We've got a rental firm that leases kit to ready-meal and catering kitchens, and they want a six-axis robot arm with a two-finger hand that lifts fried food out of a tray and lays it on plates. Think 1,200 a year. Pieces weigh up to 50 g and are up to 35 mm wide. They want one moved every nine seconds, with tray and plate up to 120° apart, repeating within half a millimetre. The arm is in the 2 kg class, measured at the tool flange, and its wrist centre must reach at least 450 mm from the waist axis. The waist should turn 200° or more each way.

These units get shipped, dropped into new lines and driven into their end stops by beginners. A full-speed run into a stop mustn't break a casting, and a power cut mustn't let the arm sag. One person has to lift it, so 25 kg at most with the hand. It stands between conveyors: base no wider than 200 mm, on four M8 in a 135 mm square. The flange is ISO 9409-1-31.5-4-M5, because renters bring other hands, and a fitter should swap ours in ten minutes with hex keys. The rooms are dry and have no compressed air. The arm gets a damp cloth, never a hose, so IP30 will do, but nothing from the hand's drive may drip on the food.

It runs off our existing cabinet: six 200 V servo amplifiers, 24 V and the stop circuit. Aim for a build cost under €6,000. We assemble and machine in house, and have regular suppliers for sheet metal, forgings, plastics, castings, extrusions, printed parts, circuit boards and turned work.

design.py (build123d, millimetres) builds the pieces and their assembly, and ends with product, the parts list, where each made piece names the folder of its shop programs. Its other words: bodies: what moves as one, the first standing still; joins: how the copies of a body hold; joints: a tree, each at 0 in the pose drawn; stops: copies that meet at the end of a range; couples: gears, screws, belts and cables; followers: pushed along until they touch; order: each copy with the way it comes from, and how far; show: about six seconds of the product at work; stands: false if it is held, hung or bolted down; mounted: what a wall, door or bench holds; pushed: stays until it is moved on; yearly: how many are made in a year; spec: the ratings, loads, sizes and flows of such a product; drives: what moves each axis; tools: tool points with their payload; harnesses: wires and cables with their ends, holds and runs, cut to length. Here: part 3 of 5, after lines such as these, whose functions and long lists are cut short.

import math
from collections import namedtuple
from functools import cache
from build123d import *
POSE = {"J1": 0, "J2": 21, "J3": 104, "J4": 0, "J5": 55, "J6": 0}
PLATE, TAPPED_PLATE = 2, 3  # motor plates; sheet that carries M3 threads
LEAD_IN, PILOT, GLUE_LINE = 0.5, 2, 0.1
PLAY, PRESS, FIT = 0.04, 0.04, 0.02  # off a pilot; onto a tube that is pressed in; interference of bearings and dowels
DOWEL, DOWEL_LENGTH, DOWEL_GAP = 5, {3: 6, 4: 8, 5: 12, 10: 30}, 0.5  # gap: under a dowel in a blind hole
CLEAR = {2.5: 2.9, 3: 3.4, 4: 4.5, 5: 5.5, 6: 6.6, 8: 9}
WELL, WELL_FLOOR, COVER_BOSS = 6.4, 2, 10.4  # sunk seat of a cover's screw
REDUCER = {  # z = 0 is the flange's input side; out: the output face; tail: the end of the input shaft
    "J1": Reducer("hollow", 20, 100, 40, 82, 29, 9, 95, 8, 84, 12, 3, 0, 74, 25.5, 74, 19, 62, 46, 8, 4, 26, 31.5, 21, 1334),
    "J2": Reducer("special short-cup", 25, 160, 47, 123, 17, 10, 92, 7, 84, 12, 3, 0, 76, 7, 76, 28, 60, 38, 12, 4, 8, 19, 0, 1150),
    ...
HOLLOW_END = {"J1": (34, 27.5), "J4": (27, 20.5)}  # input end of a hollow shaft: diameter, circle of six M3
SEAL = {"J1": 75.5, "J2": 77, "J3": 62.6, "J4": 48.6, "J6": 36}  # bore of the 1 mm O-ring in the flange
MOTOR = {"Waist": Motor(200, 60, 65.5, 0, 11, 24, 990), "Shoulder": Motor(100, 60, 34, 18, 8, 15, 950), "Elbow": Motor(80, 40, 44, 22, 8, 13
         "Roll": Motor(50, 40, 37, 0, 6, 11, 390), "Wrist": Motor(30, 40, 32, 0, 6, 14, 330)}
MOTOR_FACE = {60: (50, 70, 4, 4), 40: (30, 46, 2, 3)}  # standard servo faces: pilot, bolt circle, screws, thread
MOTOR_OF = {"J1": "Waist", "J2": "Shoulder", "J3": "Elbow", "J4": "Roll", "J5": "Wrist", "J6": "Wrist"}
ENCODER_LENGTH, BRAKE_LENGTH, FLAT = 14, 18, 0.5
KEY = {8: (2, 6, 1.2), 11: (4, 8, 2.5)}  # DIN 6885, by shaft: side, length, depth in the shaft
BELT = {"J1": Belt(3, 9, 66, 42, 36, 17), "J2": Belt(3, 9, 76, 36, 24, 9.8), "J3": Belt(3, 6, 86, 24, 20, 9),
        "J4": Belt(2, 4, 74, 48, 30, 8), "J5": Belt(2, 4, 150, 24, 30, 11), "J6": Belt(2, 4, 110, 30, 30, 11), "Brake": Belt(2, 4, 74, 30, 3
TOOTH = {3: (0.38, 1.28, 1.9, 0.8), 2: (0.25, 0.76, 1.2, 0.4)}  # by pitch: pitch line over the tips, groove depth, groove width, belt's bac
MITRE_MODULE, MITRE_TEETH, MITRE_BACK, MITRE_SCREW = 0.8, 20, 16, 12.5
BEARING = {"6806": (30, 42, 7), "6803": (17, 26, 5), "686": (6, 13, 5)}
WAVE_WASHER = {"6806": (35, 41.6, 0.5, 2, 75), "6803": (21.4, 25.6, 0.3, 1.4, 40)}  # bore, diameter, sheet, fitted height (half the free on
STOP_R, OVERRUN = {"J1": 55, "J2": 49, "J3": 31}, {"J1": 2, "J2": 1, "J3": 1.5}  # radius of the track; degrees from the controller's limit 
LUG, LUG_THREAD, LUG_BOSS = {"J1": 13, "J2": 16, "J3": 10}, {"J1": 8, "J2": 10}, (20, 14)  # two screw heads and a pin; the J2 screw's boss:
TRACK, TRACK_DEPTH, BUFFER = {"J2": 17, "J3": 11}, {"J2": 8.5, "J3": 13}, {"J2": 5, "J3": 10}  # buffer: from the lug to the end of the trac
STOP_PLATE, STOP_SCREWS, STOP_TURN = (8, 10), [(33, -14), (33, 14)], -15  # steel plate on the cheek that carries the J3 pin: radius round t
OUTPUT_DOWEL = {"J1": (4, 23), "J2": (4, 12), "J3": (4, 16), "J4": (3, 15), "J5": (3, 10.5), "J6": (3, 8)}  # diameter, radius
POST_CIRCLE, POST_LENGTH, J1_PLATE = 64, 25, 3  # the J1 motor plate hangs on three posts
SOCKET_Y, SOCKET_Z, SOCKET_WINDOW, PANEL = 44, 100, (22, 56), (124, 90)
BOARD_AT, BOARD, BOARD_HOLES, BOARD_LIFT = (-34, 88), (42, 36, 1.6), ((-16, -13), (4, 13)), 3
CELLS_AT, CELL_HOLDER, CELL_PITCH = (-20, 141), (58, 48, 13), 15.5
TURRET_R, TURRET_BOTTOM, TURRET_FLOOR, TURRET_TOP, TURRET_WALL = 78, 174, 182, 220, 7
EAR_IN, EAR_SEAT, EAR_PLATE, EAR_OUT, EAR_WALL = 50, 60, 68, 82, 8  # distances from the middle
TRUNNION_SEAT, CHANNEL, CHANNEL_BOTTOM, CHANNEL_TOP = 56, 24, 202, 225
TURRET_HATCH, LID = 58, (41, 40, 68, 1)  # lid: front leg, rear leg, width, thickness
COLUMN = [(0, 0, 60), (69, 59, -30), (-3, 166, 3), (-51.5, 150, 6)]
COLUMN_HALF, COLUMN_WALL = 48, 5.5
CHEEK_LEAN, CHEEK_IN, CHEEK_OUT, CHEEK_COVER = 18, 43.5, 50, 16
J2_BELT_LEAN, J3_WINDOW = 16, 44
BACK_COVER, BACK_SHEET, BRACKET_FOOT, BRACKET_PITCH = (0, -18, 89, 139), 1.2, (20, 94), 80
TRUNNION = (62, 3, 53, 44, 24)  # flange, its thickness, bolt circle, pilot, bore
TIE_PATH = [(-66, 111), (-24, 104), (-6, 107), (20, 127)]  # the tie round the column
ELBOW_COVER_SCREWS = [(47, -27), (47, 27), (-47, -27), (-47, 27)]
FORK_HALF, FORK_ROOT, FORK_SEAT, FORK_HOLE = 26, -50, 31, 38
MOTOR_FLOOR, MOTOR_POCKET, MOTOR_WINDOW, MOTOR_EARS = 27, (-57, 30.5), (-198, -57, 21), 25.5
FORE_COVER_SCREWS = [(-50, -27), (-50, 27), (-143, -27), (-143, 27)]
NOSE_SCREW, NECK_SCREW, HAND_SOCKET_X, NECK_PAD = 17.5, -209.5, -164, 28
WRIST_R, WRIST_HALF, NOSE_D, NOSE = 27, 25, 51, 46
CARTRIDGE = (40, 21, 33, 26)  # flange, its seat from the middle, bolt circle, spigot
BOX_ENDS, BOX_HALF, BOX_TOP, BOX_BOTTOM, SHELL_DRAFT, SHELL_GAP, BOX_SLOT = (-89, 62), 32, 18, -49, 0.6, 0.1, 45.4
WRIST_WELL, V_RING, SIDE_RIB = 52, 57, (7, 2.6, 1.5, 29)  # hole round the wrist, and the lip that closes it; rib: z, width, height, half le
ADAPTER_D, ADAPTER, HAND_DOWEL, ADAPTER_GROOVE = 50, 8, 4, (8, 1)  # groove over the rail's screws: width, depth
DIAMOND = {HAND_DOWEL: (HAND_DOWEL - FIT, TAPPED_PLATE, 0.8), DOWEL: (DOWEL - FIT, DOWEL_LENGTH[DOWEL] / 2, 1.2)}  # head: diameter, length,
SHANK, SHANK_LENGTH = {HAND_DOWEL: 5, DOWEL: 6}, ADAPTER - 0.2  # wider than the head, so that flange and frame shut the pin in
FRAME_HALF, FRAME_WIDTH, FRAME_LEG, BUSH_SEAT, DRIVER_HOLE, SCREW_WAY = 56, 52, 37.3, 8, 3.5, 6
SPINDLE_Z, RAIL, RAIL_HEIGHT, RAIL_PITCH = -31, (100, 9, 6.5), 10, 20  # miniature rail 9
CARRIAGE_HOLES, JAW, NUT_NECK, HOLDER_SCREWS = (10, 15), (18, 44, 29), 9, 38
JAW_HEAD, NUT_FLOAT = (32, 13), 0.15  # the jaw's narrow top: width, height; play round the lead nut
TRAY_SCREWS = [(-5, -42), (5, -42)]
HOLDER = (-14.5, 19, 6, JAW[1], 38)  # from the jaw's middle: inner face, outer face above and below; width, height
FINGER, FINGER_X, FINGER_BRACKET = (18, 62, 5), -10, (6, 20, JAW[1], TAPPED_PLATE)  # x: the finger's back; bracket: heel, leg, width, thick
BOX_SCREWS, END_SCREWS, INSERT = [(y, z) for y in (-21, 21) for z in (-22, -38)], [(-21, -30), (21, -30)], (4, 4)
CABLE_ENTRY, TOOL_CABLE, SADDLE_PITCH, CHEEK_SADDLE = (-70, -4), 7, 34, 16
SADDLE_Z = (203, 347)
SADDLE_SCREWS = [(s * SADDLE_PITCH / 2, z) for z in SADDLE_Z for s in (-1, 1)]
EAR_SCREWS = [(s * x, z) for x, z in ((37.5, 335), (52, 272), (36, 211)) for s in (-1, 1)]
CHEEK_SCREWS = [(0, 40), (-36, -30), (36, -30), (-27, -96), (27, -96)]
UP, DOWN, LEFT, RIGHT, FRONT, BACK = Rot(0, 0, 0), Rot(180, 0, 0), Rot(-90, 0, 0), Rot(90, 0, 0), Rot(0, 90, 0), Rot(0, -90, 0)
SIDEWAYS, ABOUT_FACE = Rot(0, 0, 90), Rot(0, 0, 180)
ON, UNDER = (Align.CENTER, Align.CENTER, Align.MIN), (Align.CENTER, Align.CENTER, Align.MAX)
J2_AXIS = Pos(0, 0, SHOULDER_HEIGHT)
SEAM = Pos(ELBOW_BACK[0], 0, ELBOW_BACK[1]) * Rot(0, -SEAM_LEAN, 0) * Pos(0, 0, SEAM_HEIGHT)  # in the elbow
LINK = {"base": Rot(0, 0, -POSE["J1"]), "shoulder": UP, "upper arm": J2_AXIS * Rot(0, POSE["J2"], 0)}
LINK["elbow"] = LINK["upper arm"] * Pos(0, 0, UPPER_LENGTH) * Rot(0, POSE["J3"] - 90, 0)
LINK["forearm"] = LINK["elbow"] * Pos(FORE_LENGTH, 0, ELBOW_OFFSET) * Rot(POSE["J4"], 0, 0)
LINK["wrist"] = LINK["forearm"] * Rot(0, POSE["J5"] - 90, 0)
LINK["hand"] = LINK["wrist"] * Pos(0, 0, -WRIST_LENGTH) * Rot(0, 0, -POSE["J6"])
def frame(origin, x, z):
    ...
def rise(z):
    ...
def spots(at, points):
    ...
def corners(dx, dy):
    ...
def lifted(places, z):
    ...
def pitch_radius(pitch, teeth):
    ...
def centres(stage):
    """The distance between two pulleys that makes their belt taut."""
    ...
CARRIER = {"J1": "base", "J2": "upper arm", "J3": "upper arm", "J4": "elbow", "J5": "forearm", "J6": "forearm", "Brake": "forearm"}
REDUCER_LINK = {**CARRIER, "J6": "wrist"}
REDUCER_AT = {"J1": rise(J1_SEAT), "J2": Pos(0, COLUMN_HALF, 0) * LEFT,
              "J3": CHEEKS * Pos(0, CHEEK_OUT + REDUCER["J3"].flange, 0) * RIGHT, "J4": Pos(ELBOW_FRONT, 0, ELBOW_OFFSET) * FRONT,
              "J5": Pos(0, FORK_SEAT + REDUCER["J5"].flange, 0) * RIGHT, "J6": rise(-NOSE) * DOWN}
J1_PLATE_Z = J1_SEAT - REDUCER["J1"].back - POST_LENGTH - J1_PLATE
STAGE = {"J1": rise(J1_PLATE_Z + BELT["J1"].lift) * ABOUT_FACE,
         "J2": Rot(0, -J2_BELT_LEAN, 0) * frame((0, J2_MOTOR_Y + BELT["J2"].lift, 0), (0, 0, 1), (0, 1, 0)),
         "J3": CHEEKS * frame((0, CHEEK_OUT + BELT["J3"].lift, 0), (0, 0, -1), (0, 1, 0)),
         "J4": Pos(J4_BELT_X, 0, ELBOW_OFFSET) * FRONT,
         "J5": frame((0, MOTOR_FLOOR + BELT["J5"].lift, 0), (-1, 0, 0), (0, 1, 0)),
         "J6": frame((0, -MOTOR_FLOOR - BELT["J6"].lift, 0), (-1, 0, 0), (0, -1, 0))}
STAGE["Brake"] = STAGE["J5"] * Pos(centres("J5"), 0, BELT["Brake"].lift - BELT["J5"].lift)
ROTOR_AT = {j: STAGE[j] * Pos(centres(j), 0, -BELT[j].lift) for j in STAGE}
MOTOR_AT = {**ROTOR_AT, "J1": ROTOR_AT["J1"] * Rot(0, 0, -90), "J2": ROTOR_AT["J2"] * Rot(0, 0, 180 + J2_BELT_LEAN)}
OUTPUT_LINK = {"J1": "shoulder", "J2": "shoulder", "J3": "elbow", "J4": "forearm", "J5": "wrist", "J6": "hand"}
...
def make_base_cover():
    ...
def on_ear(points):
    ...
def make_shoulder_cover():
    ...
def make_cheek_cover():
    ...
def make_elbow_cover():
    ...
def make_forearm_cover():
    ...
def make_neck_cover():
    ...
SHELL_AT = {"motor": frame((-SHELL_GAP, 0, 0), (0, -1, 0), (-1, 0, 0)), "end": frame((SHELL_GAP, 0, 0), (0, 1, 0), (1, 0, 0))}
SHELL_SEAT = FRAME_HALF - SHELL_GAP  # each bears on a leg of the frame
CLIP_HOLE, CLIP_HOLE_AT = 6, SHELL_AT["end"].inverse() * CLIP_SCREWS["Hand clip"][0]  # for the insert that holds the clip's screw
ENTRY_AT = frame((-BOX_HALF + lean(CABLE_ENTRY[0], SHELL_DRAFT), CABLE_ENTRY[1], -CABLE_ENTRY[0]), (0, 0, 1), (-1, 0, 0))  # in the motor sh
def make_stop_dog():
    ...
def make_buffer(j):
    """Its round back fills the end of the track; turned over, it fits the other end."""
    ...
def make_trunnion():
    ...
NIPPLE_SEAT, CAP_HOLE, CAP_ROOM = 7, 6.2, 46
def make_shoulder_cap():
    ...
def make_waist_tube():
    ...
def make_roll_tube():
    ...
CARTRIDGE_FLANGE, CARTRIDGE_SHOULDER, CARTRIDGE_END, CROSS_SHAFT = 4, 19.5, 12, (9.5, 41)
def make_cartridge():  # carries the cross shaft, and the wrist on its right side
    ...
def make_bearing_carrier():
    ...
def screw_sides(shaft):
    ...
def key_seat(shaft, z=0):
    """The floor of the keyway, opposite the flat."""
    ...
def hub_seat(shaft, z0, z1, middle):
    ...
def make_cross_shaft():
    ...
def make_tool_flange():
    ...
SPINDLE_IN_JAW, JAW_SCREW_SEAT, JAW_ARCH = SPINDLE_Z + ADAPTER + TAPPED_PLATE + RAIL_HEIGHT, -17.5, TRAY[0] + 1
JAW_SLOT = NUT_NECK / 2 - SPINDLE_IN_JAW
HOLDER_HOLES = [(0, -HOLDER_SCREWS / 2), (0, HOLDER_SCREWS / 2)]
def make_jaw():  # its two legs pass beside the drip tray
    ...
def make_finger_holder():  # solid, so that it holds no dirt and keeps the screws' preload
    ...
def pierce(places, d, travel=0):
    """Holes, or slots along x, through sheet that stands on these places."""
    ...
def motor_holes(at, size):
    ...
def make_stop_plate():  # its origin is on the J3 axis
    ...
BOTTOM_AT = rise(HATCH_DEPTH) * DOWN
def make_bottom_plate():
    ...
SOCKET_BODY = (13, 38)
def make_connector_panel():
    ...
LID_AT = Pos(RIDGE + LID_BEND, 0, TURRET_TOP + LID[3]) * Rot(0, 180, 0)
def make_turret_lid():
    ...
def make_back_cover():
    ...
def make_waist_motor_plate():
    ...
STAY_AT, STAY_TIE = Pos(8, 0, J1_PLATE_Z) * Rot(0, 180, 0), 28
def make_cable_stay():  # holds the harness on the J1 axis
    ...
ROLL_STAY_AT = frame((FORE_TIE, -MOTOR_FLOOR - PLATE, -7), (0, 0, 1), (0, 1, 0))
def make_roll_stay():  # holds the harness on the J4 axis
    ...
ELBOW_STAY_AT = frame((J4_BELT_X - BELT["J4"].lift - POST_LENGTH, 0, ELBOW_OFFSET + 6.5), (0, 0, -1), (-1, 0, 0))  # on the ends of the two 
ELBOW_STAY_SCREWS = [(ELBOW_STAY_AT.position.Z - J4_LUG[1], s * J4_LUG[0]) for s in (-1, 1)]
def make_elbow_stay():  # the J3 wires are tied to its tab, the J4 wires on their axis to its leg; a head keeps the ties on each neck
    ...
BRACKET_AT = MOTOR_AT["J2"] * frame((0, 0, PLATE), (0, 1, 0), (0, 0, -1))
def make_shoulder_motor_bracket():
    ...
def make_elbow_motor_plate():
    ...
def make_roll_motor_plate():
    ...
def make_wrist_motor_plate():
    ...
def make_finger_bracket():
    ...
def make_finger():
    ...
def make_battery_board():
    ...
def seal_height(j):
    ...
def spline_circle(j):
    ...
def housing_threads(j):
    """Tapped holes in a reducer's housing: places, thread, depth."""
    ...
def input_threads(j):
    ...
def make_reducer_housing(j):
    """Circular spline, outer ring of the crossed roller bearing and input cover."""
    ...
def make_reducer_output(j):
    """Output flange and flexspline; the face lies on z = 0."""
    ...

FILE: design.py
def make_reducer_input(j):
    """Input shaft and wave generator."""
    r = REDUCER[j]
    mouth, tip, cam = r.out - r.face - r.cup, r.out - 1 - (0 if r.bore else r.face), spline_circle(j) - 1.8
    with BuildPart() as shaft:
        add(turned((r.bore, -r.tail), (r.shaft, -r.tail, 0.3), (r.shaft, tip), (r.bore, tip)))
        add(turned((r.shaft, mouth), (cam, mouth), (cam, mouth + 5), (r.shaft, mouth + 5)))
        if r.bore:
            end = HOLLOW_END[j][0] - PLAY
            add(turned((r.bore, -r.tail), (end, -r.tail, 0.3), (end, -r.back - 0.2), (r.bore, -r.back - 0.2)))
            bore(*input_threads(j))
        else:
            middle = MITRE_SCREW - NOSE if j == "J6" else (REDUCER_AT[j].inverse() * STAGE[j]).position.Z
            seat = MITRE_BACK - NOSE if j == "J6" else middle + pulley_depth(f"{j} input pulley")
            add(turned((0, seat), (r.shaft + 2, seat), (r.shaft + 2, -r.back - 0.1), (0, -r.back - 0.1)))
            hub_seat(r.shaft, -r.tail, seat, middle)
    return shaft.part


def make_o_ring(d):
    with BuildPart() as o_ring:
        Torus(d / 2 + 0.5, 0.5)
    return o_ring.part


# ---------------------------------------------------------------- bought: motors, brakes, encoders
PLUG = {"JST PA 2": (6, 5.3, 4.5), "JST GH 6": (8.8, 4.2, 3), "JST PH 6": (13.8, 4.5, 4.5), "JST XH 4": (12.3, 5.7, 5), "JST PHD 2x14": (30, 5, 4.5),
        "Micro-Fit 2x2": (6.9, 6.9, 6), "Micro-Fit 2x11": (33.9, 6.9, 6)}  # width, thickness, depth in the socket
MOTOR_PLUG = {"motor": "Micro-Fit 2x2", "encoder": "JST GH 6", "brake": "JST PA 2"}  # the phases have a 600 V plug to themselves
BRAKE_SOCKET = Pos(0, 10, -BRAKE_LENGTH - 6) * DOWN


def motor_sockets(kind):
    """Their mouths, on the encoder."""
    if MOTOR[kind].frame == 60:
        places = [Pos(28, y, -7) * FRONT * SIDEWAYS for y in (11, -11, 0.5)]
    elif kind == "Roll":
        places = [Pos(x, -8, z) * RIGHT for x, z in ((-15.5, -6), (14.5, -5))]
    else:
        places = [Pos(0, 15.5, -10) * DOWN, Pos(-15.5, 0, -8) * DOWN * SIDEWAYS, Pos(0, -15.5, -8) * DOWN]
    return dict(zip(MOTOR_PLUG, places[:3 if MOTOR[kind].brake else 2]))


def socket_mouth(at, plug):
    width, thick, depth = PLUG[plug]
    with Locations(at):
        Box(width + 0.3, thick + 0.3, depth + 0.2, align=UNDER, mode=Mode.SUBTRACT)


def socket(at, plug, height):
    with Locations(at):
        Box(PLUG[plug][0] + 2, PLUG[plug][1] + 2, height, align=UNDER)
    socket_mouth(at, plug)


def motor_section(size):
    return window(0, 0, size, size, size / 4)


def motor_threads(size):
    return motor_holes(UP, size), MOTOR_FACE[size][3], 7


def motor_flange(size):
    add(prism(window(0, 0, size, size, 4), DOWN, 7))
    Cylinder((MOTOR_FACE[size][0] - PLAY) / 2, 1.8, align=ON)
    bore(*motor_threads(size))


@cache
def make_motor_stator(kind):
    m = MOTOR[kind]
    with BuildPart() as stator:
        add(prism(motor_section(m.frame), DOWN, m.stator))
        motor_flange(m.frame)
        bore([rise(2)], m.shaft + 0.1, m.stator + 2)
        bore([rise(-7)], m.frame / 2 + 0.8, m.stator - 12)
    return stator.part


def rotor(stage, shaft, reach, tail, drum, z0, z1):
    seat = BELT[stage].lift - pulley_depth(DRIVING_PULLEY[stage])
    with BuildPart() as body:
        add(turned((0, reach), (shaft, reach, 0.3), (shaft, seat), (shaft + 2, seat), (shaft + 2, PILOT), (shaft, PILOT),
                   (shaft, z1), (drum, z1), (drum, z0), (shaft, z0), (shaft, -tail), (0, -tail)))
        hub_seat(shaft, seat, reach, BELT[stage].lift)
    return body.part


@cache
def make_motor_rotor(kind):
    m, stage = MOTOR[kind], next(j for j in MOTOR_OF if MOTOR_OF[j] == kind)
    return rotor(stage, m.shaft, m.reach, m.stator + m.brake + 8, m.frame / 2, 5.1 - m.stator, -7.1)


def make_motor_brake(kind):
    m = MOTOR[kind]
    with BuildPart() as brake:
        add(prism(inset(motor_section(m.frame), 0.5), DOWN, m.brake))
        bore([UP], m.shaft + 0.1, m.brake)
    return brake.part


@cache
def make_motor_encoder(kind):
    m = MOTOR[kind]
    with BuildPart() as encoder:
        add(prism(motor_section(m.frame), DOWN, 2))
        add(prism([(0, 0, m.frame / 2 - 9)], DOWN, ENCODER_LENGTH, edge=1.5))
        for use, at in motor_sockets(kind).items():
            socket(at, MOTOR_PLUG[use], 16 if m.frame == 60 else 8)
        bore([UP], m.shaft + 0.1, 9)
    return encoder.part


def make_brake_body():
    with BuildPart() as body:
        add(prism([(0, 0, 17)], DOWN, BRAKE_LENGTH, edge=1))
        motor_flange(40)
        socket(BRAKE_SOCKET, MOTOR_PLUG["brake"], 6)
        bore([rise(2)], 6.1, BRAKE_LENGTH)
        bore([rise(-8)], 27, 3)
    return body.part


def make_brake_rotor():
    return rotor("Brake", 6, BELT["Brake"].lift + 3, BRAKE_LENGTH - 3, 26, -10.9, -8.1)

# ---------------------------------------------------------------- bought: belts, pulleys, gears, bearings
def make_belt(stage):
    b, apart = BELT[stage], centres(stage)
    land, depth, groove, back = TOOTH[b.pitch]
    line = [(0, 0, pitch_radius(b.pitch, b.driven)), (apart, 0, pitch_radius(b.pitch, b.driver))]
    r1, r2 = line[0][2], line[1][2]
    tilt = math.asin((r1 - r2) / apart)
    wrap, run = r1 * (math.pi / 2 + tilt), apart * math.cos(tilt)

    def point(s, h):  # s along the upper half from behind the driven pulley, h inside the pitch line
        if s < wrap:
            return -(r1 - h) * math.cos(s / r1), (r1 - h) * math.sin(s / r1)
        if s < wrap + run:
            return (r1 - h) * math.sin(tilt) + (s - wrap) * math.cos(tilt), (r1 - h) * math.cos(tilt) - (s - wrap) * math.sin(tilt)
        turn = math.pi / 2 - tilt - (s - wrap - run) / r2
        return apart + (r2 - h) * math.cos(turn), (r2 - h) * math.sin(turn)

    root, tip = land - 0.02, land + 0.85 * depth
    gap = [(0.24 * groove, tip), (0.44 * groove, root), (b.pitch - 0.44 * groove, root), (b.pitch - 0.24 * groove, tip)]
    half = [point(k * b.pitch + s, h) for k in range(b.teeth // 2) for s, h in gap]
    inside = Wire.make_polygon([*half, *((x, -y) for x, y in reversed(half))])
    with BuildPart() as belt:
        extrude(rise(-b.width / 2) * Face(wrapped(inset(line, -back)).outer_wire(), [inside]), amount=b.width, dir=(0, 0, 1))
    return belt.part


Pulley = namedtuple("Pulley", "stage teeth bore flange tracks")
PULLEY = {"J1 motor pulley": Pulley("J1", BELT["J1"].driver, 11, 1.2, 1), "J2 motor pulley": Pulley("J2", BELT["J2"].driver, 8, 0.8, 1),
          "J2 input pulley": Pulley("J2", BELT["J2"].driven, 8, 0, 1), "J3 motor pulley": Pulley("J3", BELT["J3"].driver, 8, 0.8, 1),
          "J3 input pulley": Pulley("J3", BELT["J3"].driven, 8, 0, 1), "Small pulley": Pulley("J6", BELT["J6"].driven, 6, 0.5, 1),
          "Wrist motor pulley": Pulley("J5", BELT["J5"].driver, 6, 0.5, 2), "J5 input pulley": Pulley("J5", BELT["J5"].driven, 6, 0, 1)}
DRIVING_PULLEY = {**{j: f"{j} motor pulley" for j in ("J1", "J2", "J3")}, **dict.fromkeys(("J4", "Brake"), "Small pulley"), **dict.fromkeys(("J5", "J6"), "Wrist motor pulley")}


def tip_radius(pitch, teeth):
    return round(pitch_radius(pitch, teeth) - TOOTH[pitch][0], 2)


def toothed(pitch, teeth, z0, z1):
    """The hobbed rim of a pulley for a round-tooth belt: round roots, flanks that open outward, and rounded tips."""
    (_, depth, groove, _), tip, corner = TOOTH[pitch], tip_radius(pitch, teeth), pitch / 8
    root = Vector(tip - depth + groove / 2, 0)
    bearing = math.acos((root.X ** 2 + (tip - corner) ** 2 - (groove / 2 + corner + 0.01 * pitch) ** 2) / (2 * root.X * (tip - corner)))
    rounding = Vector(tip - corner, 0).rotate(Axis.Z, math.degrees(bearing))
    form = [(Vector(rounding.X, -rounding.Y), corner), (root, -groove / 2), (rounding, corner)]
    outline = [(*tuple(centre.rotate(Axis.Z, 360 * k / teeth))[:2], radius) for k in range(teeth) for centre, radius in form]
    return prism(outline, rise(z0), z1 - z0)


def pulley_depth(name):
    """From the middle of the belt to the face that stands on the shaft's shoulder."""
    p = PULLEY[name]
    return (p.tracks - 0.5) * (BELT[p.stage].width + 1) + p.flange


def pulley_thread(name):
    p = PULLEY[name]
    tip = tip_radius(BELT[p.stage].pitch, p.teeth)
    return [side * Pos(tip, 0) * FRONT for side in screw_sides(p.bore)], 3, tip - p.bore / 2 + FLAT


@cache
def make_pulley(name):
    p = PULLEY[name]
    b = BELT[p.stage]
    top, bottom = b.width / 2 + 0.5, p.flange - pulley_depth(name)
    with BuildPart() as pulley:
        add(toothed(b.pitch, p.teeth, bottom, top))
        if p.flange:
            between = [rise(top - k * (b.width + 1) - p.flange / 2) for k in range(1, p.tracks)]  # each track has a flange on both sides
            with Locations(rise(top), *between, rise(bottom - p.flange)):
                Cylinder(tip_radius(b.pitch, p.teeth) + 1.6, p.flange, align=ON)
        Hole(p.bore / 2)
        if p.bore in KEY:
            with Locations(key_seat(p.bore)):
                Box(30, KEY[p.bore][0], KEY[p.bore][0] + 0.2, align=ON, mode=Mode.SUBTRACT)
        bore(*pulley_thread(name))
    return pulley.part


def hollow_pulley_faces(j):
    """The free face of a hollow pulley and the face on the reducer's shaft, from the middle of the belt."""
    return -BELT[j].width / 2 - 1.5, round((STAGE[j].inverse() * REDUCER_AT[j]).position.Z - REDUCER[j].tail, 1)


def make_hollow_pulley(j):
    (free, seat), pilot = hollow_pulley_faces(j), HOLLOW_END[j][0]
    with BuildPart() as pulley:
        add(toothed(BELT[j].pitch, BELT[j].driven, free, seat + 2))
        bore([rise(seat + 2)], pilot, 2, 0.3)
        bore([rise(seat)], REDUCER[j].bore, 20)
        bore(pulley_holes(rise(seat), j), CLEAR[3], 20)
    return pulley.part


@cache
def make_key(shaft):
    side, length, _ = KEY[shaft]
    with BuildPart() as key:
        Box(length, side, side, align=ON)
    return key.part


MITRE_THREAD = [side * Pos(6.5, 0, MITRE_SCREW) * FRONT for side in screw_sides(6)], 3, 4


@cache
def make_mitre_gear():
    """The apex of the pitch cone is the origin. The teeth stand a quarter pitch off x, so that two like gears mesh."""
    m, pitch = MITRE_MODULE, MITRE_MODULE * MITRE_TEETH / 2
    toe, slant = 0.7, math.sqrt(0.5)
    flank = [(-1.4 * m, 0.9 * m), (-0.5 * m, 0.85 * m), (0, 0.73 * m), (0.5 * m, 0.53 * m), (m, 0.27 * m)]
    heel = [Vector(pitch + h * slant, s * w, pitch - h * slant) for s in (-1, 1) for h, w in flank[::-s]]
    root_r, root_z = pitch - 1.25 * m * slant, pitch + 1.25 * m * slant
    with BuildPart() as gear:
        add(turned((6, toe * root_z + 0.4), (2 * toe * root_r - 0.8, toe * root_z + 0.4), (2 * toe * root_r, toe * root_z), (2 * root_r, root_z), (13, root_z + 1.2),
                   (13, MITRE_BACK - 0.5), (8, MITRE_BACK - 0.5), (8, MITRE_BACK), (6, MITRE_BACK)))
        tooth = Solid.make_loft([Wire.make_polygon([p * f for p in heel]) for f in (0.995, toe + 0.005)], ruled=True)
        add([Rot(0, 0, 360 * (k + 0.25) / MITRE_TEETH) * tooth for k in range(MITRE_TEETH)])
        bore(*MITRE_THREAD)
    return gear.part


@cache
def make_bearing_ring(size, outer):
    d, od, width = BEARING[size]
    split = d + 0.32 * (od - d) + 0.1 * outer
    track = [(split, width), (split, 0.7 * width), (split + 0.25 * (od - d), width / 2), (split, 0.3 * width), (split, 0)]
    with BuildPart() as race:
        add(turned((od, 0, 0.3), (od, width, 0.3), *track) if outer else turned((d, 0), (d, width), *track))
        if outer:  # the shields lie below the faces
            bore([rise(width), DOWN], od - 0.3 * (od - d), 0.3)
    return race.part


# ---------------------------------------------------------------- bought: fasteners and fittings
HEAD = {"ISO4762": {2.5: (4.5, 2.5, 2), 3: (5.5, 3, 2.5), 4: (7, 4, 3), 5: (8.5, 5, 4), 8: (LUG["J1"], 8, 6), 10: (LUG["J2"], 10, 8)},
        "ISO7380": {3: (5.7, 1.65, 2), 4: (7.6, 2.2, 2.5)}, "ISO10642": {3: (6.7, 0, 2)}, "ISO4026": {3: (3, 0, 1.5)}, "TAPPING": {2.9: (5.5, 2.4, 2)}}  # diameter, height, key
STANDARD = {"Cap": "ISO4762", "Button": "ISO7380", "Set": "ISO4026", "Tapping": "TAPPING", "Hand": "ISO4762", "Finger": "ISO10642"}


@cache
def make_screw(name):
    kind, _, size = name.split()
    d, length = map(float, size.lstrip("M").split("x"))
    head, height, key = HEAD[STANDARD[kind]][d]
    with BuildPart() as screw:
        add(turned((0, 0), (d, 0), (d, -length, 0.12 * d), (0, -length)))
        if STANDARD[kind] == "ISO4762":
            add(turned((0, 0), (head, 0), (head, height, 0.1 * d), (0, height)))
        elif STANDARD[kind] == "ISO10642":
            add(turned((0, 0), (head, 0), (0, -head / 2)))
        elif height:
            add(prism([(0, 0, head / 2)], UP, height, edge=min(0.85 * height, 0.25 * head)))
        with BuildSketch(Plane.XY.offset(height)):
            RegularPolygon(key / 2, 6, major_radius=False)
        extrude(amount=-(0.55 * height or 1.5), mode=Mode.SUBTRACT)
    return screw.part


def hexagon(flats, height):
    with BuildSketch() as section:
        RegularPolygon(flats / 2, 6, major_radius=False)
    extrude(section.sketch, amount=height)


@cache
def make_post():
    with BuildPart() as post:
        hexagon(7, POST_LENGTH)
        Cylinder(2, 8, align=UNDER)
        bore([rise(POST_LENGTH)], 4, 10)
    return post.part


@cache
def make_clip_insert():
    """Pressed into the shell from inside, so that its flange takes the screw's pull."""
    with BuildPart() as insert:
        add(turned((4, -1.8), (CLIP_HOLE, -1.8), (CLIP_HOLE, 0), (9, 0), (9, 1.2), (CLIP_HOLE, 1.2), (CLIP_HOLE, 5), (4, 5)))
    return insert.part


@cache
def make_dowel(d):
    with BuildPart() as dowel:
        add(turned((0, 0), (d, 0, 0.1 * d), (d, DOWEL_LENGTH[d], 0.1 * d), (0, DOWEL_LENGTH[d])))
    return dowel.part


def make_diamond_pin(d):
    """A round shank to press in, below z = 0, and a smaller head that bears on two lands, toward x."""
    head, height, land = DIAMOND[d]
    with BuildPart() as pin:
        add(turned((0, -SHANK_LENGTH), (SHANK[d], -SHANK_LENGTH, 0.1 * d), (SHANK[d], 0), (head, 0), (head, height, 0.1 * d), (0, height)))
        with BuildSketch():
            Circle(d)
            tip = (math.sqrt(head ** 2 - land ** 2) + land) / 2
            RegularPolygon(tip, 4, mode=Mode.SUBTRACT)
            with Locations((0, -0.9 * d), (0, 0.9 * d)):
                Rectangle(d, d)
        extrude(amount=height, mode=Mode.SUBTRACT)
    return pin.part


@cache
def make_wave_washer(size):
    """Three waves, at the fitted height."""
    hole, od, sheet, height, _ = WAVE_WASHER[size]
    crest = (height - sheet) / 2
    rims = [Edge.make_spline([Vector(d / 2, 0, crest * (1 + math.cos(math.radians(3 * a)))).rotate(Axis.Z, a) for a in range(0, 360, 10)], periodic=True) for d in (hole, od)]
    with BuildPart() as washer:
        extrude(Face.make_surface_from_curves(*rims), amount=sheet, dir=(0, 0, 1))
    return washer.part


def make_wrist_seal():
    """A V-ring, stretched over the J6 reducer's flange; its lip runs on the hand's top."""
    seat, height = REDUCER["J6"].od - 1.2, REDUCER["J6"].flange
    with BuildPart() as seal:
        add(turned((seat, height), (V_RING - 2, height, 0.5), (V_RING - 2, 2.6), (seat + 3.5, 2.6), (V_RING, 0.4), (V_RING - 1.5, -0.3), (seat, 2)))
    return seal.part


@cache
def make_spacer():
    with BuildPart() as spacer:
        Cylinder(3, BOARD_LIFT, align=ON)
        Hole(1.6)
    return spacer.part


def make_grease_nipple():
    with BuildPart() as nipple:
        hexagon(9, 3)
        add(turned((0, -12), (6, -12, 0.5), (6, 3), (4.5, 5), (6.5, 6.5), (6.5, 7.5), (4, 9), (0, 9)))
        Hole(1)
    return nipple.part


def make_fork_plug():
    """Its barb springs out behind the wall, whatever size the cored hole comes out."""
    wall = FORK_ROOT - MOTOR_WINDOW[1]
    with BuildPart() as plug:
        add(turned((0, 2), (FORK_HOLE + 3, 2, 0.6), (FORK_HOLE + 3, 0.7), (FORK_HOLE, 0.7), (FORK_HOLE, -wall), (FORK_HOLE + 2.5, -wall),
                   (FORK_HOLE - 1, -wall - 1.8), (FORK_HOLE - 5, -wall - 1.8), (FORK_HOLE - 5, 0), (0, 0)))
    return plug.part


@cache
def make_cable_clip(name):
    r = CLIP_BORE[name] / 2
    with BuildPart() as clip:
        add(across([(0, r + CLIP_BAND, r + CLIP_BAND)], -5, 5))
        add(prism([(0, 5, 0), (0, -5, 0), (r + CLIP_LEG, 0, 5)], UP, 2 * CLIP_BAND))
        cut(across([(0, r + CLIP_BAND, r)], -6, 6))
        pierce([Pos(r + CLIP_LEG, 0)], 4.4)
    return clip.part


@cache
def make_saddle():
    r = TOOL_CABLE / 2
    with BuildPart() as saddle:
        add(prism([(s * SADDLE_PITCH / 2, 0, 4.5) for s in (-1, 1)], UP, 1))
        add(across([(0, r, r + 1), (-r - 1, 0, 0), (r + 1, 0, 0)], -4.5, 4.5))
        cut(across([(0, r, r), (-r, -1, 0), (r, -1, 0)], -5, 5))
        pierce(spots(UP, SADDLE_EARS), CLEAR[3])
    return saddle.part


def make_arm_tie():
    with BuildPart() as band:
        add(parted(inset(COLUMN, -1.4), COLUMN_HALF + 1.4, 3.4))
        add(across([(u, v - 2.2, 0) for u, v in TIE_PATH] + [(u, v + 2.2, 0) for u, v in reversed(TIE_PATH)], -60, 60), mode=Mode.INTERSECT)
        with Locations((4 - COLUMN[0][2], -1 - COLUMN_HALF, TIE_PATH[0][1] - 1)):  # ratchet head
            Box(6, 7, 7)
        cut(parted(inset(COLUMN, -0.03), COLUMN_HALF + 0.03, 2))
    return band.part


@cache
def make_insert():
    with BuildPart() as insert:
        Cylinder(INSERT[0] / 2, INSERT[1], align=UNDER)
        Hole(1.5)
    return insert.part


# ---------------------------------------------------------------- bought: electrics
PANEL_SOCKETS = {"Power socket": (-SOCKET_Y, "Micro-Fit 2x11"), "Signal socket": (SOCKET_Y, "JST PHD 2x14")}
SOCKET_REAR, HAND_SOCKET_REAR = rise(-12) * DOWN * SIDEWAYS, rise(-9) * DOWN


def make_panel_socket(name):
    with BuildPart() as body:
        add(prism(window(0, 0, 24, 54, 4), UP, 2))
        add(prism(window(0, 0, 20, 38, 3), UP, 10))
        cut(prism(window(0, 0, 16, 34, 1), rise(3), 8), prism(window(8, 10, 2, 3, 0), rise(3), 8))  # mouth and keyway
        add(prism(window(0, 0, *SOCKET_BODY, 1), DOWN, 12))
        socket_mouth(SOCKET_REAR, PANEL_SOCKETS[name][1])
        pierce(spots(UP, SOCKET_SCREWS), CLEAR[3])
    return body.part


def make_hand_socket():
    with BuildPart() as body:
        add(prism(window(0, 0, 24, 27, 3), UP, 1.5))
        add(turned((0, 3.5), (12.6, 3.5, 0.5), (12.6, -9, 0.5), (0, -9)))
        bore([rise(3.5)], 9, 5)
        socket_mouth(HAND_SOCKET_REAR, "JST GH 6")
        pierce(spots(UP, HAND_SOCKET_SCREWS), CLEAR[3])
    return body.part


ENTRY_SOCKET = (20, 4, 16, 15)  # M12 A panel socket: flange, its thickness, thread, its length


def make_entry_socket():
    flange, face, thread, tail = ENTRY_SOCKET
    with BuildPart() as body:
        add(turned((0, face), (8.4, face), (8.4, face - 9), (12, face - 9), (12, face), (flange, face, 0.8), (flange, 0), (thread, 0), (thread, -tail, 0.8), (0, -tail)))
    return body.part


ENTRY_PLUG = (14.5, 15, 9.5, 18)  # low angled M12 plug: diameter, height, height of the cable, length of its sleeve


def make_entry_plug():
    d, height, level, sleeve = ENTRY_PLUG
    with BuildPart() as body:
        add(turned((0, height), (d, height, 2), (d, 0), (12, 0), (12, -8, 0.5), (8.6, -8), (8.6, 0), (0, 0)))
        add(rise(level) * FRONT * turned((0, 0), (TOOL_CABLE + 3, 0), (TOOL_CABLE + 1.5, sleeve), (0, sleeve)))
    return body.part


def make_entry_nut():
    with BuildPart() as nut:
        hexagon(19, 3)
        Hole(ENTRY_SOCKET[2] / 2)
    return nut.part


CELL_D, CELL_LENGTH = 14.3, 50.3
CELLS = [Pos(-CELL_LENGTH / 2, k * CELL_PITCH, 1.5 + CELL_D / 2) * FRONT for k in (-1, 0, 1)]


def make_cell_holder():
    with BuildPart() as holder:
        Box(*CELL_HOLDER[:2], 1.5 + CELL_D / 2 + 3, align=ON)
        add(prism([(*p, 4) for p in CELL_SCREWS], UP, 2))
        spot_face(CELLS, CELL_D, CELL_LENGTH)
        pierce(spots(UP, CELL_SCREWS), CLEAR[3])
    return holder.part


@cache
def make_cell():
    with BuildPart() as cell:
        add(turned((0, 0), (CELL_D, 0, 0.4), (CELL_D, CELL_LENGTH - 1.2, 0.4), (5.1, CELL_LENGTH - 1.2), (5.1, CELL_LENGTH), (0, CELL_LENGTH)))
    return cell.part


# ---------------------------------------------------------------- bought: the hand's drive
GRIP_MOTOR, GRIP_THREADS = 28, (spots(UP, corners(23, 23)), 2.5, 5)  # NEMA 11
GRIP_SOCKETS = {kind: Pos(-GRIP_MOTOR / 2 - 3.5, 2, z) * LEFT * SIDEWAYS for kind, z in (("JST XH 4", -9), ("JST PH 6", -19))}
CARRIAGE_THREADS = spots(DOWN, corners(*CARRIAGE_HOLES)), 3, 3  # as sold; the screws stop 0.5 short of the floor


def make_grip_motor():
    with BuildPart() as motor:
        add(prism(window(0, 0, GRIP_MOTOR, GRIP_MOTOR, 2), DOWN, GRIP_MOTOR))
        Cylinder(11, 1.8, align=ON)
        for kind, at in GRIP_SOCKETS.items():
            socket(at, kind, 6)
        bore(*GRIP_THREADS)
        bore([rise(2)], 6.1, GRIP_MOTOR)
        bore([rise(-6)], 15, 14)
    return motor.part


def make_lead_screw():
    end = 2 * FRAME_HALF
    with BuildPart() as screw:
        add(turned((0, -25), (6, -25), (6, -19.9), (14.5, -19.9), (14.5, -6.1), (6, -6.1), (6, end - 5.5), (4, end - 5.5), (4, end, 0.3), (0, end)))
    return screw.part


@cache
def make_lead_nut():
    """It floats in the jaw's slot, shut in by the carriage: its flat neck keeps it from turning, and its flanges push the jaw."""
    with BuildPart() as nut:
        with Locations((SPINDLE_IN_JAW + JAW_SLOT / 2, 0)):
            Box(JAW_SLOT - 2 * NUT_FLOAT, NUT_NECK - 2 * NUT_FLOAT, JAW[0] + 0.1)
        with Locations(*[rise(s * (JAW[0] / 2 + 1.05)) for s in (-1, 1)]):
            Box(NUT_NECK + 4, NUT_NECK + 4, 2)
        Hole(3.05)
    return nut.part


def make_spindle_bush():
    with BuildPart() as bush:
        add(turned((4.06, 2), (12, 2, 0.2), (12, 0), (BUSH_SEAT + FIT, 0), (BUSH_SEAT + FIT, -2, 0.2), (4.06, -2)))
    return bush.part


def rail_section(play, length):
    _, width, height = RAIL
    with BuildPart() as bar:
        Box(length, width + 2 * play, height + play, align=ON)
        with Locations(*[Pos(0, s * width / 2, 4.3) * FRONT for s in (-1, 1)]):  # ball tracks
            Cylinder(0.9 - play, length, mode=Mode.SUBTRACT)
    return bar.part


def make_rail():
    with BuildPart() as rail:
        add(rail_section(0, RAIL[0]))
        bore(spots(rise(RAIL[2]), RAIL_HOLES), 3.5, RAIL[2])
        bore(spots(rise(RAIL[2]), RAIL_HOLES), 6, 3.5)
    return rail.part


@cache
def make_carriage():
    with BuildPart() as carriage:
        Box(28.9, 20, RAIL_HEIGHT - 2, align=ON)
        cut(rise(RAIL_HEIGHT) * DOWN * rail_section(0.04, 40))
        bore(*CARRIAGE_THREADS)
    return carriage.part


# ---------------------------------------------------------------- places in the product
BASE, UPPER, ELBOW, FORE, WRIST, HAND = (LINK[k] for k in ("base", "upper arm", "elbow", "forearm", "wrist", "hand"))
AXES = list(REDUCER)
HOUSING = {j: LINK[REDUCER_LINK[j]] * REDUCER_AT[j] for j in AXES}
OUTPUT = {j: LINK[OUTPUT_LINK[j]] * OUTPUT_AT[j] for j in AXES}
INPUT = {**HOUSING, "J2": HOUSING["J2"] * Rot(0, 0, -90 - J2_BELT_LEAN), "J3": HOUSING["J3"] * Rot(0, 0, -90), "J5": HOUSING["J5"] * SIDEWAYS}
DRIVEN = {j: LINK[CARRIER[j]] * STAGE[j] for j in STAGE}
DRIVER = {j: DRIVEN[j] * Pos(centres(j), 0) for j in STAGE}
STATOR = {j: LINK[CARRIER[j]] * MOTOR_AT[j] for j in STAGE}
ROTOR = {j: LINK[CARRIER[j]] * ROTOR_AT[j] for j in STAGE}
MOTOR_BRAKE = {j: STATOR[j] * rise(-MOTOR[MOTOR_OF[j]].stator) for j in AXES}
ENCODER = {j: MOTOR_BRAKE[j] * rise(-MOTOR[MOTOR_OF[j]].brake) for j in AXES}
WRIST_AXES = ("J5", "J6")
TRUNNIONS = {"J2": J2_TRUNNION, "J3": UPPER * J3_TRUNNION}
SUPPORTS = lifted(TRUNNIONS.values(), COLUMN_HALF - TRUNNION_SEAT - BEARING["6806"][2])
CROSS = DRIVEN["J6"] * rise(-MOTOR_FLOOR - BELT["J6"].lift)
CROSS_BEARINGS = [WRIST * CARTRIDGE_AT * rise(z - BEARING["686"][2]) for z in (0, CARTRIDGE_END)]
CARRIER_AT = FORE * FORK_SEATS[0]
INPUT["J6"] = HOUSING["J6"] * Rot(0, 0, 90 - POSE["J5"])  # J5 rolls one mitre gear on the other
MITRES = [CROSS, INPUT["J6"] * rise(-NOSE)]
SMALL_PULLEYS = [DRIVER["J4"], DRIVER["Brake"], DRIVEN["J6"]]
KEYED = {"J2 input": DRIVEN["J2"], "J3 input": DRIVEN["J3"], "J2 rotor": DRIVER["J2"], "J3 rotor": DRIVER["J3"]}  # the 8 mm shafts
TRACK_LINK = {"J1": "base", "J2": "shoulder", "J3": "elbow"}
TRACKS = {j: LINK[link] * TRACK_AT[j] for j, link in TRACK_LINK.items()}
BUFFERS = {j: [TRACKS[j] * rise(GLUE_LINE) * side * Rot(0, 0, (TRACK_HALF[j] + LUG_SWING[j]) / 2) for side in (rise(TRACK_DEPTH[j]) * DOWN, UP)] for j in TRACK}
STOP_PLATE_TOP = TRUNNIONS["J3"] * rise(STOP_PLATE[1])
DOWELS = {d: [output_dowel(j, OUTPUT[j]) * rise(-DOWEL_LENGTH[d] / 2) for j in AXES if OUTPUT_DOWEL[j][0] == d] for d in (3, 4)}
FRAME_PINS, PIN_SUNK = spots(HAND * RAIL_AT, FRAME_DOWELS), rise((SHANK_LENGTH - ADAPTER) / 2)
DOWELS[HAND_DOWEL] += lifted(FRAME_PINS[:1], -DOWEL_LENGTH[HAND_DOWEL])
DOWELS[DOWEL] = lifted(spots(SEAT, SEAT_DOWELS), -DOWEL_LENGTH[DOWEL] / 2)
SHOULDER_COVER = J2_AXIS * Pos(0, -EAR_PLATE, 0) * RIGHT
SADDLES = [Pos(0, -EAR_OUT, z) * RIGHT for z in SADDLE_Z] + [UPPER * CHEEK_FACES[0] * Pos(0, CHEEK_SADDLE, CHEEK_COVER + 1.5), FORE * FORE_SADDLE]
SOCKETS = {name: BASE * PANEL_AT * Pos(u, 0, TAPPED_PLATE) for name, (u, _) in PANEL_SOCKETS.items()}
EARTH = BASE * PANEL_AT * Pos(*EARTH_AT)
BOARD_PLACE = BASE * BOARD_SEAT * rise(BOARD_LIFT)
J4_EARS = [ELBOW * at * rise(PLATE) for at in J4_LUGS]
GRIP_MOTOR_PLACE = HAND * GRIP_MOTOR_AT
HOLDERS = [HAND * at * rise(-JAW[2]) * DOWN for at in JAWS]
FINGER_BRACKETS = [at * rise(HOLDER[4]) * ABOUT_FACE for at in HOLDERS]
FINGERS = [at * frame((FINGER_X, 0, HOLDER[4]), (0, 0, 1), (-1, 0, 0)) for at in HOLDERS]
CLIP_LINK = {"Shoulder clip": "shoulder", "Cheek clip": "upper arm", "Hand clip": "hand"}
CLIPS = {name: [LINK[link] * at for at in CLIP_AT[name]] for name, link in CLIP_LINK.items()}
ENTRY = HAND * SHELL_AT["motor"] * ENTRY_AT * Rot(0, SHELL_DRAFT, 0)
PLUG_PLACE = ENTRY * rise(ENTRY_SOCKET[1]) * ABOUT_FACE
INSERTS = [at * DOWN for at in spots(HAND * SHELL_AT["end"] * rise(SHELL_SEAT), END_SCREWS)]


def well_screws(at, points, seat=0):
    return spots(at * rise(seat + WELL_FLOOR), points)


def set_screw(hub, shaft):
    return [hub * side * Pos(shaft / 2 - FLAT + 4, 0) * FRONT for side in screw_sides(shaft)]


def flange_screws(j):
    r = REDUCER[j]
    head = rise(r.m) * DOWN if r.sunk < 0 else rise(r.flange - r.sunk * r.m)
    return [LINK[REDUCER_LINK[j]] * at * head for at in flange_holes(j)]


# Screws that clamp a cover or shell of ABS go in dry, as thread locker would crack it.
SCREWS = {  # each set that is driven in one step: the screw, the body that it rides on, the places
    **{f"{j} flange": (f"Cap screw {size}", REDUCER_LINK[j], flange_screws(j)) for j, size in zip(AXES, ("M3x14", "M3x12", "M3x8", "M3x10", "M2.5x6"))},
    "J6 flange": ("Hand screw M3x10", "wrist", flange_screws("J6")),
    **{f"{j} output": (f"Cap screw {size}", OUTPUT_LINK[j], [LINK[OUTPUT_LINK[j]] * at for at in output_holes(j)])
       for j, size in zip(AXES, ("M4x12", "M4x12", "M4x10", "M3x12", "M3x8", "M3x10"))},
    **{f"{j} pulley": (f"Cap screw {size}", f"{j} input", pulley_holes(DRIVEN[j] * rise(hollow_pulley_faces(j)[0]) * DOWN, j))
       for j, size in (("J1", "M3x16"), ("J4", "M3x12"))},
    **{f"{j} pulley": ("Set screw M3x4", f"{j} input", set_screw(DRIVEN[j], REDUCER[j].shaft)) for j in ("J2", "J3", "J5")},
    "J6 pulley": ("Set screw M3x4", "cross shaft", set_screw(DRIVEN["J6"], 6)),
    "cross mitre": ("Set screw M3x4", "cross shaft", set_screw(MITRES[0] * rise(MITRE_SCREW), 6)),
    "J6 mitre": ("Set screw M3x4", "J6 input", set_screw(MITRES[1] * rise(MITRE_SCREW), 6)),
    **{f"{j} motor pulley": ("Set screw M3x4", f"{j} rotor", set_screw(DRIVER[j], MOTOR[MOTOR_OF.get(j, "Wrist")].shaft)) for j in STAGE},
    **{f"{j} motor": ("Button screw M4x8", CARRIER[j], motor_holes(STATOR[j] * rise(t), 60)) for j, t in (("J1", J1_PLATE), ("J2", PLATE))},
    **{f"{j} motor": ("Button screw M3x8", CARRIER[j], motor_holes(STATOR[j] * rise(PLATE), 40)) for j in PLATE_EARS},
    "J1 plate": ("Cap screw M4x10", "base", [BASE * at * rise(J1_PLATE_Z) * DOWN for at in POSTS[::2]]),
    "stay": ("Cap screw M4x12", "base", [BASE * POSTS[1] * rise(J1_PLATE_Z - PLATE) * DOWN]),
    "J2 plate": ("Button screw M4x8", "upper arm", [UPPER * at * rise(PLATE) for at in BRACKET_SCREWS]),
    "J3 plate": ("Button screw M4x8", "upper arm", spots(STATOR["J3"] * rise(PLATE), PLATE_EARS["J3"])),
    "J1 lug": ("Cap screw M8x10", "shoulder", [LUG_AT["J1"]]),
    "base lug": ("Cap screw M8x10", "base", [BASE * BASE_LUG]),
    "J2 lug": ("Cap screw M10x12", "upper arm", [UPPER * LUG_AT["J2"]]),
    "stop plate": ("Button screw M4x16", "upper arm", spots(STOP_PLATE_TOP, STOP_SCREWS)),
    "elbow stay": ("Button screw M4x8", "elbow", spots(ELBOW * ELBOW_STAY_AT * rise(PLATE), ELBOW_STAY_SCREWS)),
    "forearm plugs": ("Cap screw M3x5", "forearm", [FORE * at for at in PLUG_SEATS]),

    "roll stay": ("Button screw M3x8", "forearm", [FORE * at * rise(PLATE) for at in ROLL_STAY_SCREWS]),
    "grease port": ("Button screw M4x8", "wrist", [WRIST * GREASE_PORT]),
    **{f"{j} plate": ("Button screw M3x8", "forearm", spots(STATOR[j] * rise(PLATE), PLATE_EARS[j])) for j in ("J5", "J6", "Brake")},
    "bottom plate": ("Button screw M4x8", "base", [BASE * at * rise(PLATE) for at in HATCH_SCREWS]),
    "panel": ("Button screw M4x8", "base", spots(BASE * PANEL_AT * rise(TAPPED_PLATE), PANEL_SCREWS)),
    "sockets": ("Cap screw M3x5", "base", [p for at in SOCKETS.values() for p in spots(at * rise(2), SOCKET_SCREWS)]),
    "earth": ("Button screw M4x8", "base", [EARTH * rise(TAPPED_PLATE)]),  # for the user's earth lead; the panel lies on a bare face of the base
    **{f"{link} earth": ("Button screw M4x6", link, [LINK[link] * at * rise(RING)]) for link, at in EARTHS.items()},
    "board": ("Cap screw M3x10", "base", spots(BOARD_PLACE * rise(BOARD[2]), BOARD_HOLES)),
    "cell holder": ("Button screw M3x8", "base", spots(BASE * CELL_SEAT * rise(2), CELL_SCREWS)),
    "lid": ("Button screw M3x6", "shoulder", spots(SLOPE_AT * rise(LID[3]), LID_SCREWS)),
    "side plate": ("Cap screw M5x16", "shoulder", spots(SEAT * rise(EAR_PLATE - EAR_SEAT), SEAT_SCREWS)),
    **{f"{j} trunnion": ("Cap screw M3x8", body, trunnion_holes(TRUNNIONS[j] * rise(TRUNNION[1]))) for j, body in (("J2", "shoulder"), ("J3", "upper arm"))},
    **{name.lower(): (f"Button screw {size}", link, [LINK[link] * at * rise(2 * CLIP_BAND) for at in CLIP_SCREWS[name]])
       for (name, link), size in zip(CLIP_LINK.items(), ("M4x8", "M4x8", "M4x10"))},
    "shoulder cover": ("Cap screw M3x8", "shoulder", well_screws(SHOULDER_COVER, on_ear(EAR_SCREWS))),
    "shoulder saddles": ("Cap screw M3x20", "shoulder", spots(Pos(0, -EAR_OUT - 1, 0) * RIGHT, SADDLE_SCREWS)),
    "cheek saddle": ("Tapping screw 2.9x9.5", "upper arm", spots(SADDLES[2] * rise(1), SADDLE_EARS)),
    "forearm saddle": ("Button screw M3x6", "forearm", spots(SADDLES[3] * rise(1), SADDLE_EARS)),
    "back cover": ("Button screw M3x6", "upper arm", spots(UPPER * BACK_AT * rise(BACK_SHEET), BACK_SCREWS)),
    "elbow cover": ("Cap screw M3x8", "elbow", well_screws(ELBOW * SEAM, ELBOW_COVER_SCREWS)),
    **{f"base cover {k}": ("Cap screw M3x8", "base", well_screws(BASE * at, FLANK_SCREWS)) for k, at in enumerate(FLANKS, 1)},
    **{f"cheek cover {k}": ("Cap screw M3x8", "upper arm", well_screws(UPPER * at, CHEEK_SCREWS)) for k, at in enumerate(CHEEK_FACES, 1)},
    **{f"neck cover {k}": ("Cap screw M3x8", "forearm", well_screws(FORE * at, [(NECK_SCREW, 0)], MOTOR_FLOOR)) for k, at in enumerate((RIGHT, LEFT), 1)},
    **{f"forearm cover {k}": ("Cap screw M3x8", "forearm", well_screws(FORE * at, FORE_COVER_SCREWS)) for k, at in enumerate(FORE_FACES, 1)},
    **{f"nose {k}": ("Cap screw M3x5", "forearm", well_screws(FORE * at, [(NOSE_SCREW, 0)], 1)) for k, at in enumerate(FORE_FACES, 1)},
    "hand socket": ("Button screw M3x8", "forearm", spots(FORE * HAND_SOCKET * rise(1.5), HAND_SOCKET_SCREWS)),
    "cartridge": ("Cap screw M2.5x6", "wrist", cartridge_holes(WRIST * CARTRIDGE_AT * rise(1.5))),
    "carrier": ("Cap screw M2.5x6", "forearm", flange_holes("J5", CARRIER_AT * rise(1.5))),
    "adapter": ("Hand screw M5x10", "hand", tool_holes(HAND * rise(5.5 - ADAPTER) * DOWN)),
    "frame": ("Hand screw M4x10", "hand", spots(HAND * RAIL_AT, FRAME_SCREWS)),
    "rail": ("Hand screw M3x6", "hand", spots(HAND * RAIL_AT * rise(3), RAIL_HOLES[::4])),
    "rail middle": ("Hand screw M3x6", "hand", spots(HAND * RAIL_AT * rise(3), RAIL_HOLES[1:4])),
    "tray": ("Hand screw M3x8", "hand", [HAND * Pos(FRAME_HALF, y, z) * FRONT for y, z in TRAY_SCREWS]),
    "grip motor": ("Hand screw M2.5x6", "hand", [GRIP_MOTOR_PLACE * at * rise(TAPPED_PLATE) for at in GRIP_THREADS[0]]),
    "motor shell": ("Hand screw M3x6", "hand", well_screws(HAND * SHELL_AT["motor"], BOX_SCREWS, SHELL_SEAT)),
    "end shell": ("Hand screw M3x6", "hand", lifted(INSERTS, TAPPED_PLATE)),
    **{f"jaw {k}": ("Hand screw M3x20", f"jaw {k}", spots(HAND * at * rise(JAW_SCREW_SEAT) * DOWN, corners(*CARRIAGE_HOLES))) for k, at in enumerate(JAWS, 1)},
    **{f"holder {k}": ("Hand screw M3x45", f"jaw {k}", spots(at * rise(FINGER_BRACKET[3]), HOLDER_HOLES)) for k, at in enumerate(FINGER_BRACKETS, 1)},
    **{f"finger {k}": ("Finger screw M3x8", f"jaw {k}", spots(at * rise(FINGER[2] - 0.05), [(z, 0) for z in FINGER_SCREWS])) for k, at in enumerate(FINGERS, 1)}}


def screws(name):
    return [at * make_screw(name) for kind, _, places in SCREWS.values() if kind == name for at in places]


if __name__ == "__main__":
    base_cover, cheek_cover, neck_cover, forearm_cover = make_base_cover(), make_cheek_cover(), make_neck_cover(), make_forearm_cover()
    trunnion, wrist_motor_plate = make_trunnion(), make_wrist_motor_plate()
    jaw, finger_holder, finger_bracket, finger = make_jaw(), make_finger_holder(), make_finger_bracket(), make_finger()
    assembly = Compound(children=[
        BASE * make_base(),  # Base-1
        BASE * BOTTOM_AT * make_bottom_plate(),  # Bottom plate-1
        BASE * PANEL_AT * make_connector_panel(),  # Connector panel-1
        *[BASE * at * base_cover for at in FLANKS],  # Base cover
        SOCKETS["Power socket"] * make_panel_socket("Power socket"),  # Power socket-1
        SOCKETS["Signal socket"] * make_panel_socket("Signal socket"),  # Signal socket-1
        BOARD_PLACE * make_battery_board(),  # Battery board-1
        *[BASE * at * make_spacer() for at in spots(BOARD_SEAT, BOARD_HOLES)],  # Board spacer
        BASE * CELL_SEAT * make_cell_holder(),  # Cell holder-1
        *[BASE * CELL_SEAT * at * make_cell() for at in CELLS],  # Backup cell
        *[HOUSING["J1"] * at * make_post() for at in housing_threads("J1")[0]],  # Post
        J4_EARS[0] * make_post(),  # Post-4
        J4_EARS[1] * make_post(),  # Post-5
        BASE * rise(J1_PLATE_Z) * make_waist_motor_plate(),  # Waist motor plate-1
        BASE * STAY_AT * make_cable_stay(),  # Cable stay-1
        DRIVEN["J1"] * make_hollow_pulley("J1"),  # Waist pulley-1
        TRACKS["J1"] * make_stop_dog(),  # Stop dog-1
        *[at * make_buffer("J2") for at in BUFFERS["J2"]],  # Buffer
        *[at * make_buffer("J3") for at in BUFFERS["J3"]],  # Elbow buffer
        TRUNNIONS["J3"] * make_stop_plate(),  # Stop plate-1
        STOP_PLATE_TOP * Pos(STOP_R["J3"], 0) * DOWN * make_dowel(LUG["J3"]),  # Stop pin-1
        UP * make_shoulder(),  # Shoulder-1
        rise(TURRET_FLOOR) * make_waist_tube(),  # Waist tube-1
        LID_AT * make_turret_lid(),  # Turret lid-1
        UP * make_side_plate(),  # Side plate-1
        *[at * make_dowel(3) for at in DOWELS[3]],  # Dowel 3x6
        *[at * make_dowel(4) for at in DOWELS[4]],  # Dowel 4x8
        *[at * make_dowel(DOWEL) for at in DOWELS[DOWEL]],  # Dowel
        SHOULDER_COVER * make_shoulder_cover(),  # Shoulder cover-1
        CAP_AT * make_shoulder_cap(),  # Shoulder cap-1
        CAP_AT * rise(NIPPLE_SEAT) * make_grease_nipple(),  # Grease nipple-1
        *[at * make_cable_clip("Shoulder clip") for at in CLIPS["Shoulder clip"]],  # Shoulder clip
        *[at * trunnion for at in TRUNNIONS.values()],  # Trunnion
        *[at * make_bearing_ring("6806", False) for at in SUPPORTS],  # Support bearing inner ring
        *[at * make_bearing_ring("6806", True) for at in SUPPORTS],  # Support bearing outer ring
        *[at * DOWN * make_wave_washer("6806") for at in SUPPORTS],  # Support wave washer
        UPPER * make_upper_arm(),  # Upper arm-1
        UPPER * BRACKET_AT * make_shoulder_motor_bracket(),  # Shoulder motor bracket-1
        STATOR["J3"] * make_elbow_motor_plate(),  # Elbow motor plate-1
        UPPER * BACK_AT * make_back_cover(),  # Back cover-1
        *[UPPER * at * cheek_cover for at in CHEEK_FACES],  # Cheek cover
        *[at * make_cable_clip("Cheek clip") for at in CLIPS["Cheek clip"]],  # Cheek clip
        UPPER * make_arm_tie(),  # Arm tie-1
        *[at * make_saddle() for at in SADDLES],  # Cable saddle
        ELBOW * make_elbow(),  # Elbow-1
        ELBOW * SEAM * make_elbow_cover(),  # Elbow cover-1
        STATOR["J4"] * make_roll_motor_plate(),  # Roll motor plate-1
        DRIVEN["J4"] * make_hollow_pulley("J4"),  # Roll pulley-1
        ELBOW * ELBOW_STAY_AT * make_elbow_stay(),  # Elbow stay-1
        FORE * make_forearm(),  # Forearm-1
        OUTPUT["J4"] * rise(OUTPUT_WEB["J4"]) * make_roll_tube(),  # Roll tube-1
        FORE * ROLL_STAY_AT * make_roll_stay(),  # Roll stay-1
        *[STATOR[j] * wrist_motor_plate for j in ("J5", "J6", "Brake")],  # Wrist motor plate
        *[FORE * at * neck_cover for at in (RIGHT, LEFT)],  # Neck cover
        *[FORE * at * forearm_cover for at in FORE_FACES],  # Forearm cover
        FORE * HAND_SOCKET * make_hand_socket(),  # Hand socket-1
        FORE * Pos(FORK_ROOT, 0, 0) * FRONT * make_fork_plug(),  # Fork plug-1
        CARRIER_AT * make_bearing_carrier(),  # Bearing carrier-1
        CARRIER_AT * rise(-4) * make_bearing_ring("6803", False),  # Wrist bearing inner ring-1
        CARRIER_AT * rise(-4) * make_bearing_ring("6803", True),  # Wrist bearing outer ring-1
        CARRIER_AT * rise(1) * make_wave_washer("6803"),  # Wrist wave washer-1
        WRIST * make_wrist_housing(),  # Wrist housing-1
        WRIST * CARTRIDGE_AT * make_cartridge(),  # Cartridge-1
        WRIST * CARTRIDGE_AT * rise(-0.45) * make_o_ring(CARTRIDGE[3]),  # Cartridge O-ring-1
        *[at * make_bearing_ring("686", False) for at in CROSS_BEARINGS],  # Cross bearing inner ring
        *[at * make_bearing_ring("686", True) for at in CROSS_BEARINGS],  # Cross bearing outer ring
        CROSS * make_cross_shaft(),  # Cross shaft-1
        *[at * make_mitre_gear() for at in MITRES],  # Mitre gear
        HAND * make_tool_flange(),  # Tool flange-1
        HOUSING["J6"] * rise(REDUCER["J6"].flange) * DOWN * make_wrist_seal(),  # Wrist seal-1
        HOUSING["J1"] * make_reducer_housing("J1"),  # J1 reducer housing-1
        OUTPUT["J1"] * make_reducer_output("J1"),  # J1 reducer output-1
        INPUT["J1"] * make_reducer_input("J1"),  # J1 wave generator-1
        HOUSING["J1"] * rise(seal_height("J1")) * make_o_ring(SEAL["J1"]),  # J1 O-ring-1
        DRIVEN["J1"] * make_belt("J1"),  # J1 belt-1
        DRIVER["J1"] * make_pulley("J1 motor pulley"),  # J1 motor pulley-1
        STATOR["J1"] * make_motor_stator("Waist"),  # Waist motor stator-1
        ROTOR["J1"] * make_motor_rotor("Waist"),  # Waist motor rotor-1
        ENCODER["J1"] * make_motor_encoder("Waist"),  # Waist motor encoder-1
        HOUSING["J2"] * make_reducer_housing("J2"),  # J2 reducer housing-1
        OUTPUT["J2"] * make_reducer_output("J2"),  # J2 reducer output-1
        INPUT["J2"] * make_reducer_input("J2"),  # J2 wave generator-1
        HOUSING["J2"] * rise(seal_height("J2")) * make_o_ring(SEAL["J2"]),  # J2 O-ring-1
        DRIVEN["J2"] * make_belt("J2"),  # J2 belt-1
        DRIVEN["J2"] * make_pulley("J2 input pulley"),  # J2 input pulley-1
        DRIVER["J2"] * make_pulley("J2 motor pulley"),  # J2 motor pulley-1
        STATOR["J2"] * make_motor_stator("Shoulder"),  # Shoulder motor stator-1
        ROTOR["J2"] * make_motor_rotor("Shoulder"),  # Shoulder motor rotor-1
        MOTOR_BRAKE["J2"] * make_motor_brake("Shoulder"),  # Shoulder motor brake-1
        ENCODER["J2"] * make_motor_encoder("Shoulder"),  # Shoulder motor encoder-1
        HOUSING["J3"] * make_reducer_housing("J3"),  # J3 reducer housing-1
        OUTPUT["J3"] * make_reducer_output("J3"),  # J3 reducer output-1
        INPUT["J3"] * make_reducer_input("J3"),  # J3 wave generator-1
        HOUSING["J3"] * rise(seal_height("J3")) * make_o_ring(SEAL["J3"]),  # J3 O-ring-1
        DRIVEN["J3"] * make_belt("J3"),  # J3 belt-1
        DRIVEN["J3"] * make_pulley("J3 input pulley"),  # J3 input pulley-1
        DRIVER["J3"] * make_pulley("J3 motor pulley"),  # J3 motor pulley-1
        STATOR["J3"] * make_motor_stator("Elbow"),  # Elbow motor stator-1
        ROTOR["J3"] * make_motor_rotor("Elbow"),  # Elbow motor rotor-1
        MOTOR_BRAKE["J3"] * make_motor_brake("Elbow"),  # Elbow motor brake-1
        ENCODER["J3"] * make_motor_encoder("Elbow"),  # Elbow motor encoder-1
        HOUSING["J4"] * make_reducer_housing("J4"),  # J4 reducer housing-1
        OUTPUT["J4"] * make_reducer_output("J4"),  # J4 reducer output-1
        INPUT["J4"] * make_reducer_input("J4"),  # J4 wave generator-1
        HOUSING["J4"] * rise(seal_height("J4")) * make_o_ring(SEAL["J4"]),  # J4 O-ring-1
        DRIVEN["J4"] * make_belt("J4"),  # J4 belt-1
        STATOR["J4"] * make_motor_stator("Roll"),  # Roll motor stator-1
        ROTOR["J4"] * make_motor_rotor("Roll"),  # Roll motor rotor-1
        ENCODER["J4"] * make_motor_encoder("Roll"),  # Roll motor encoder-1
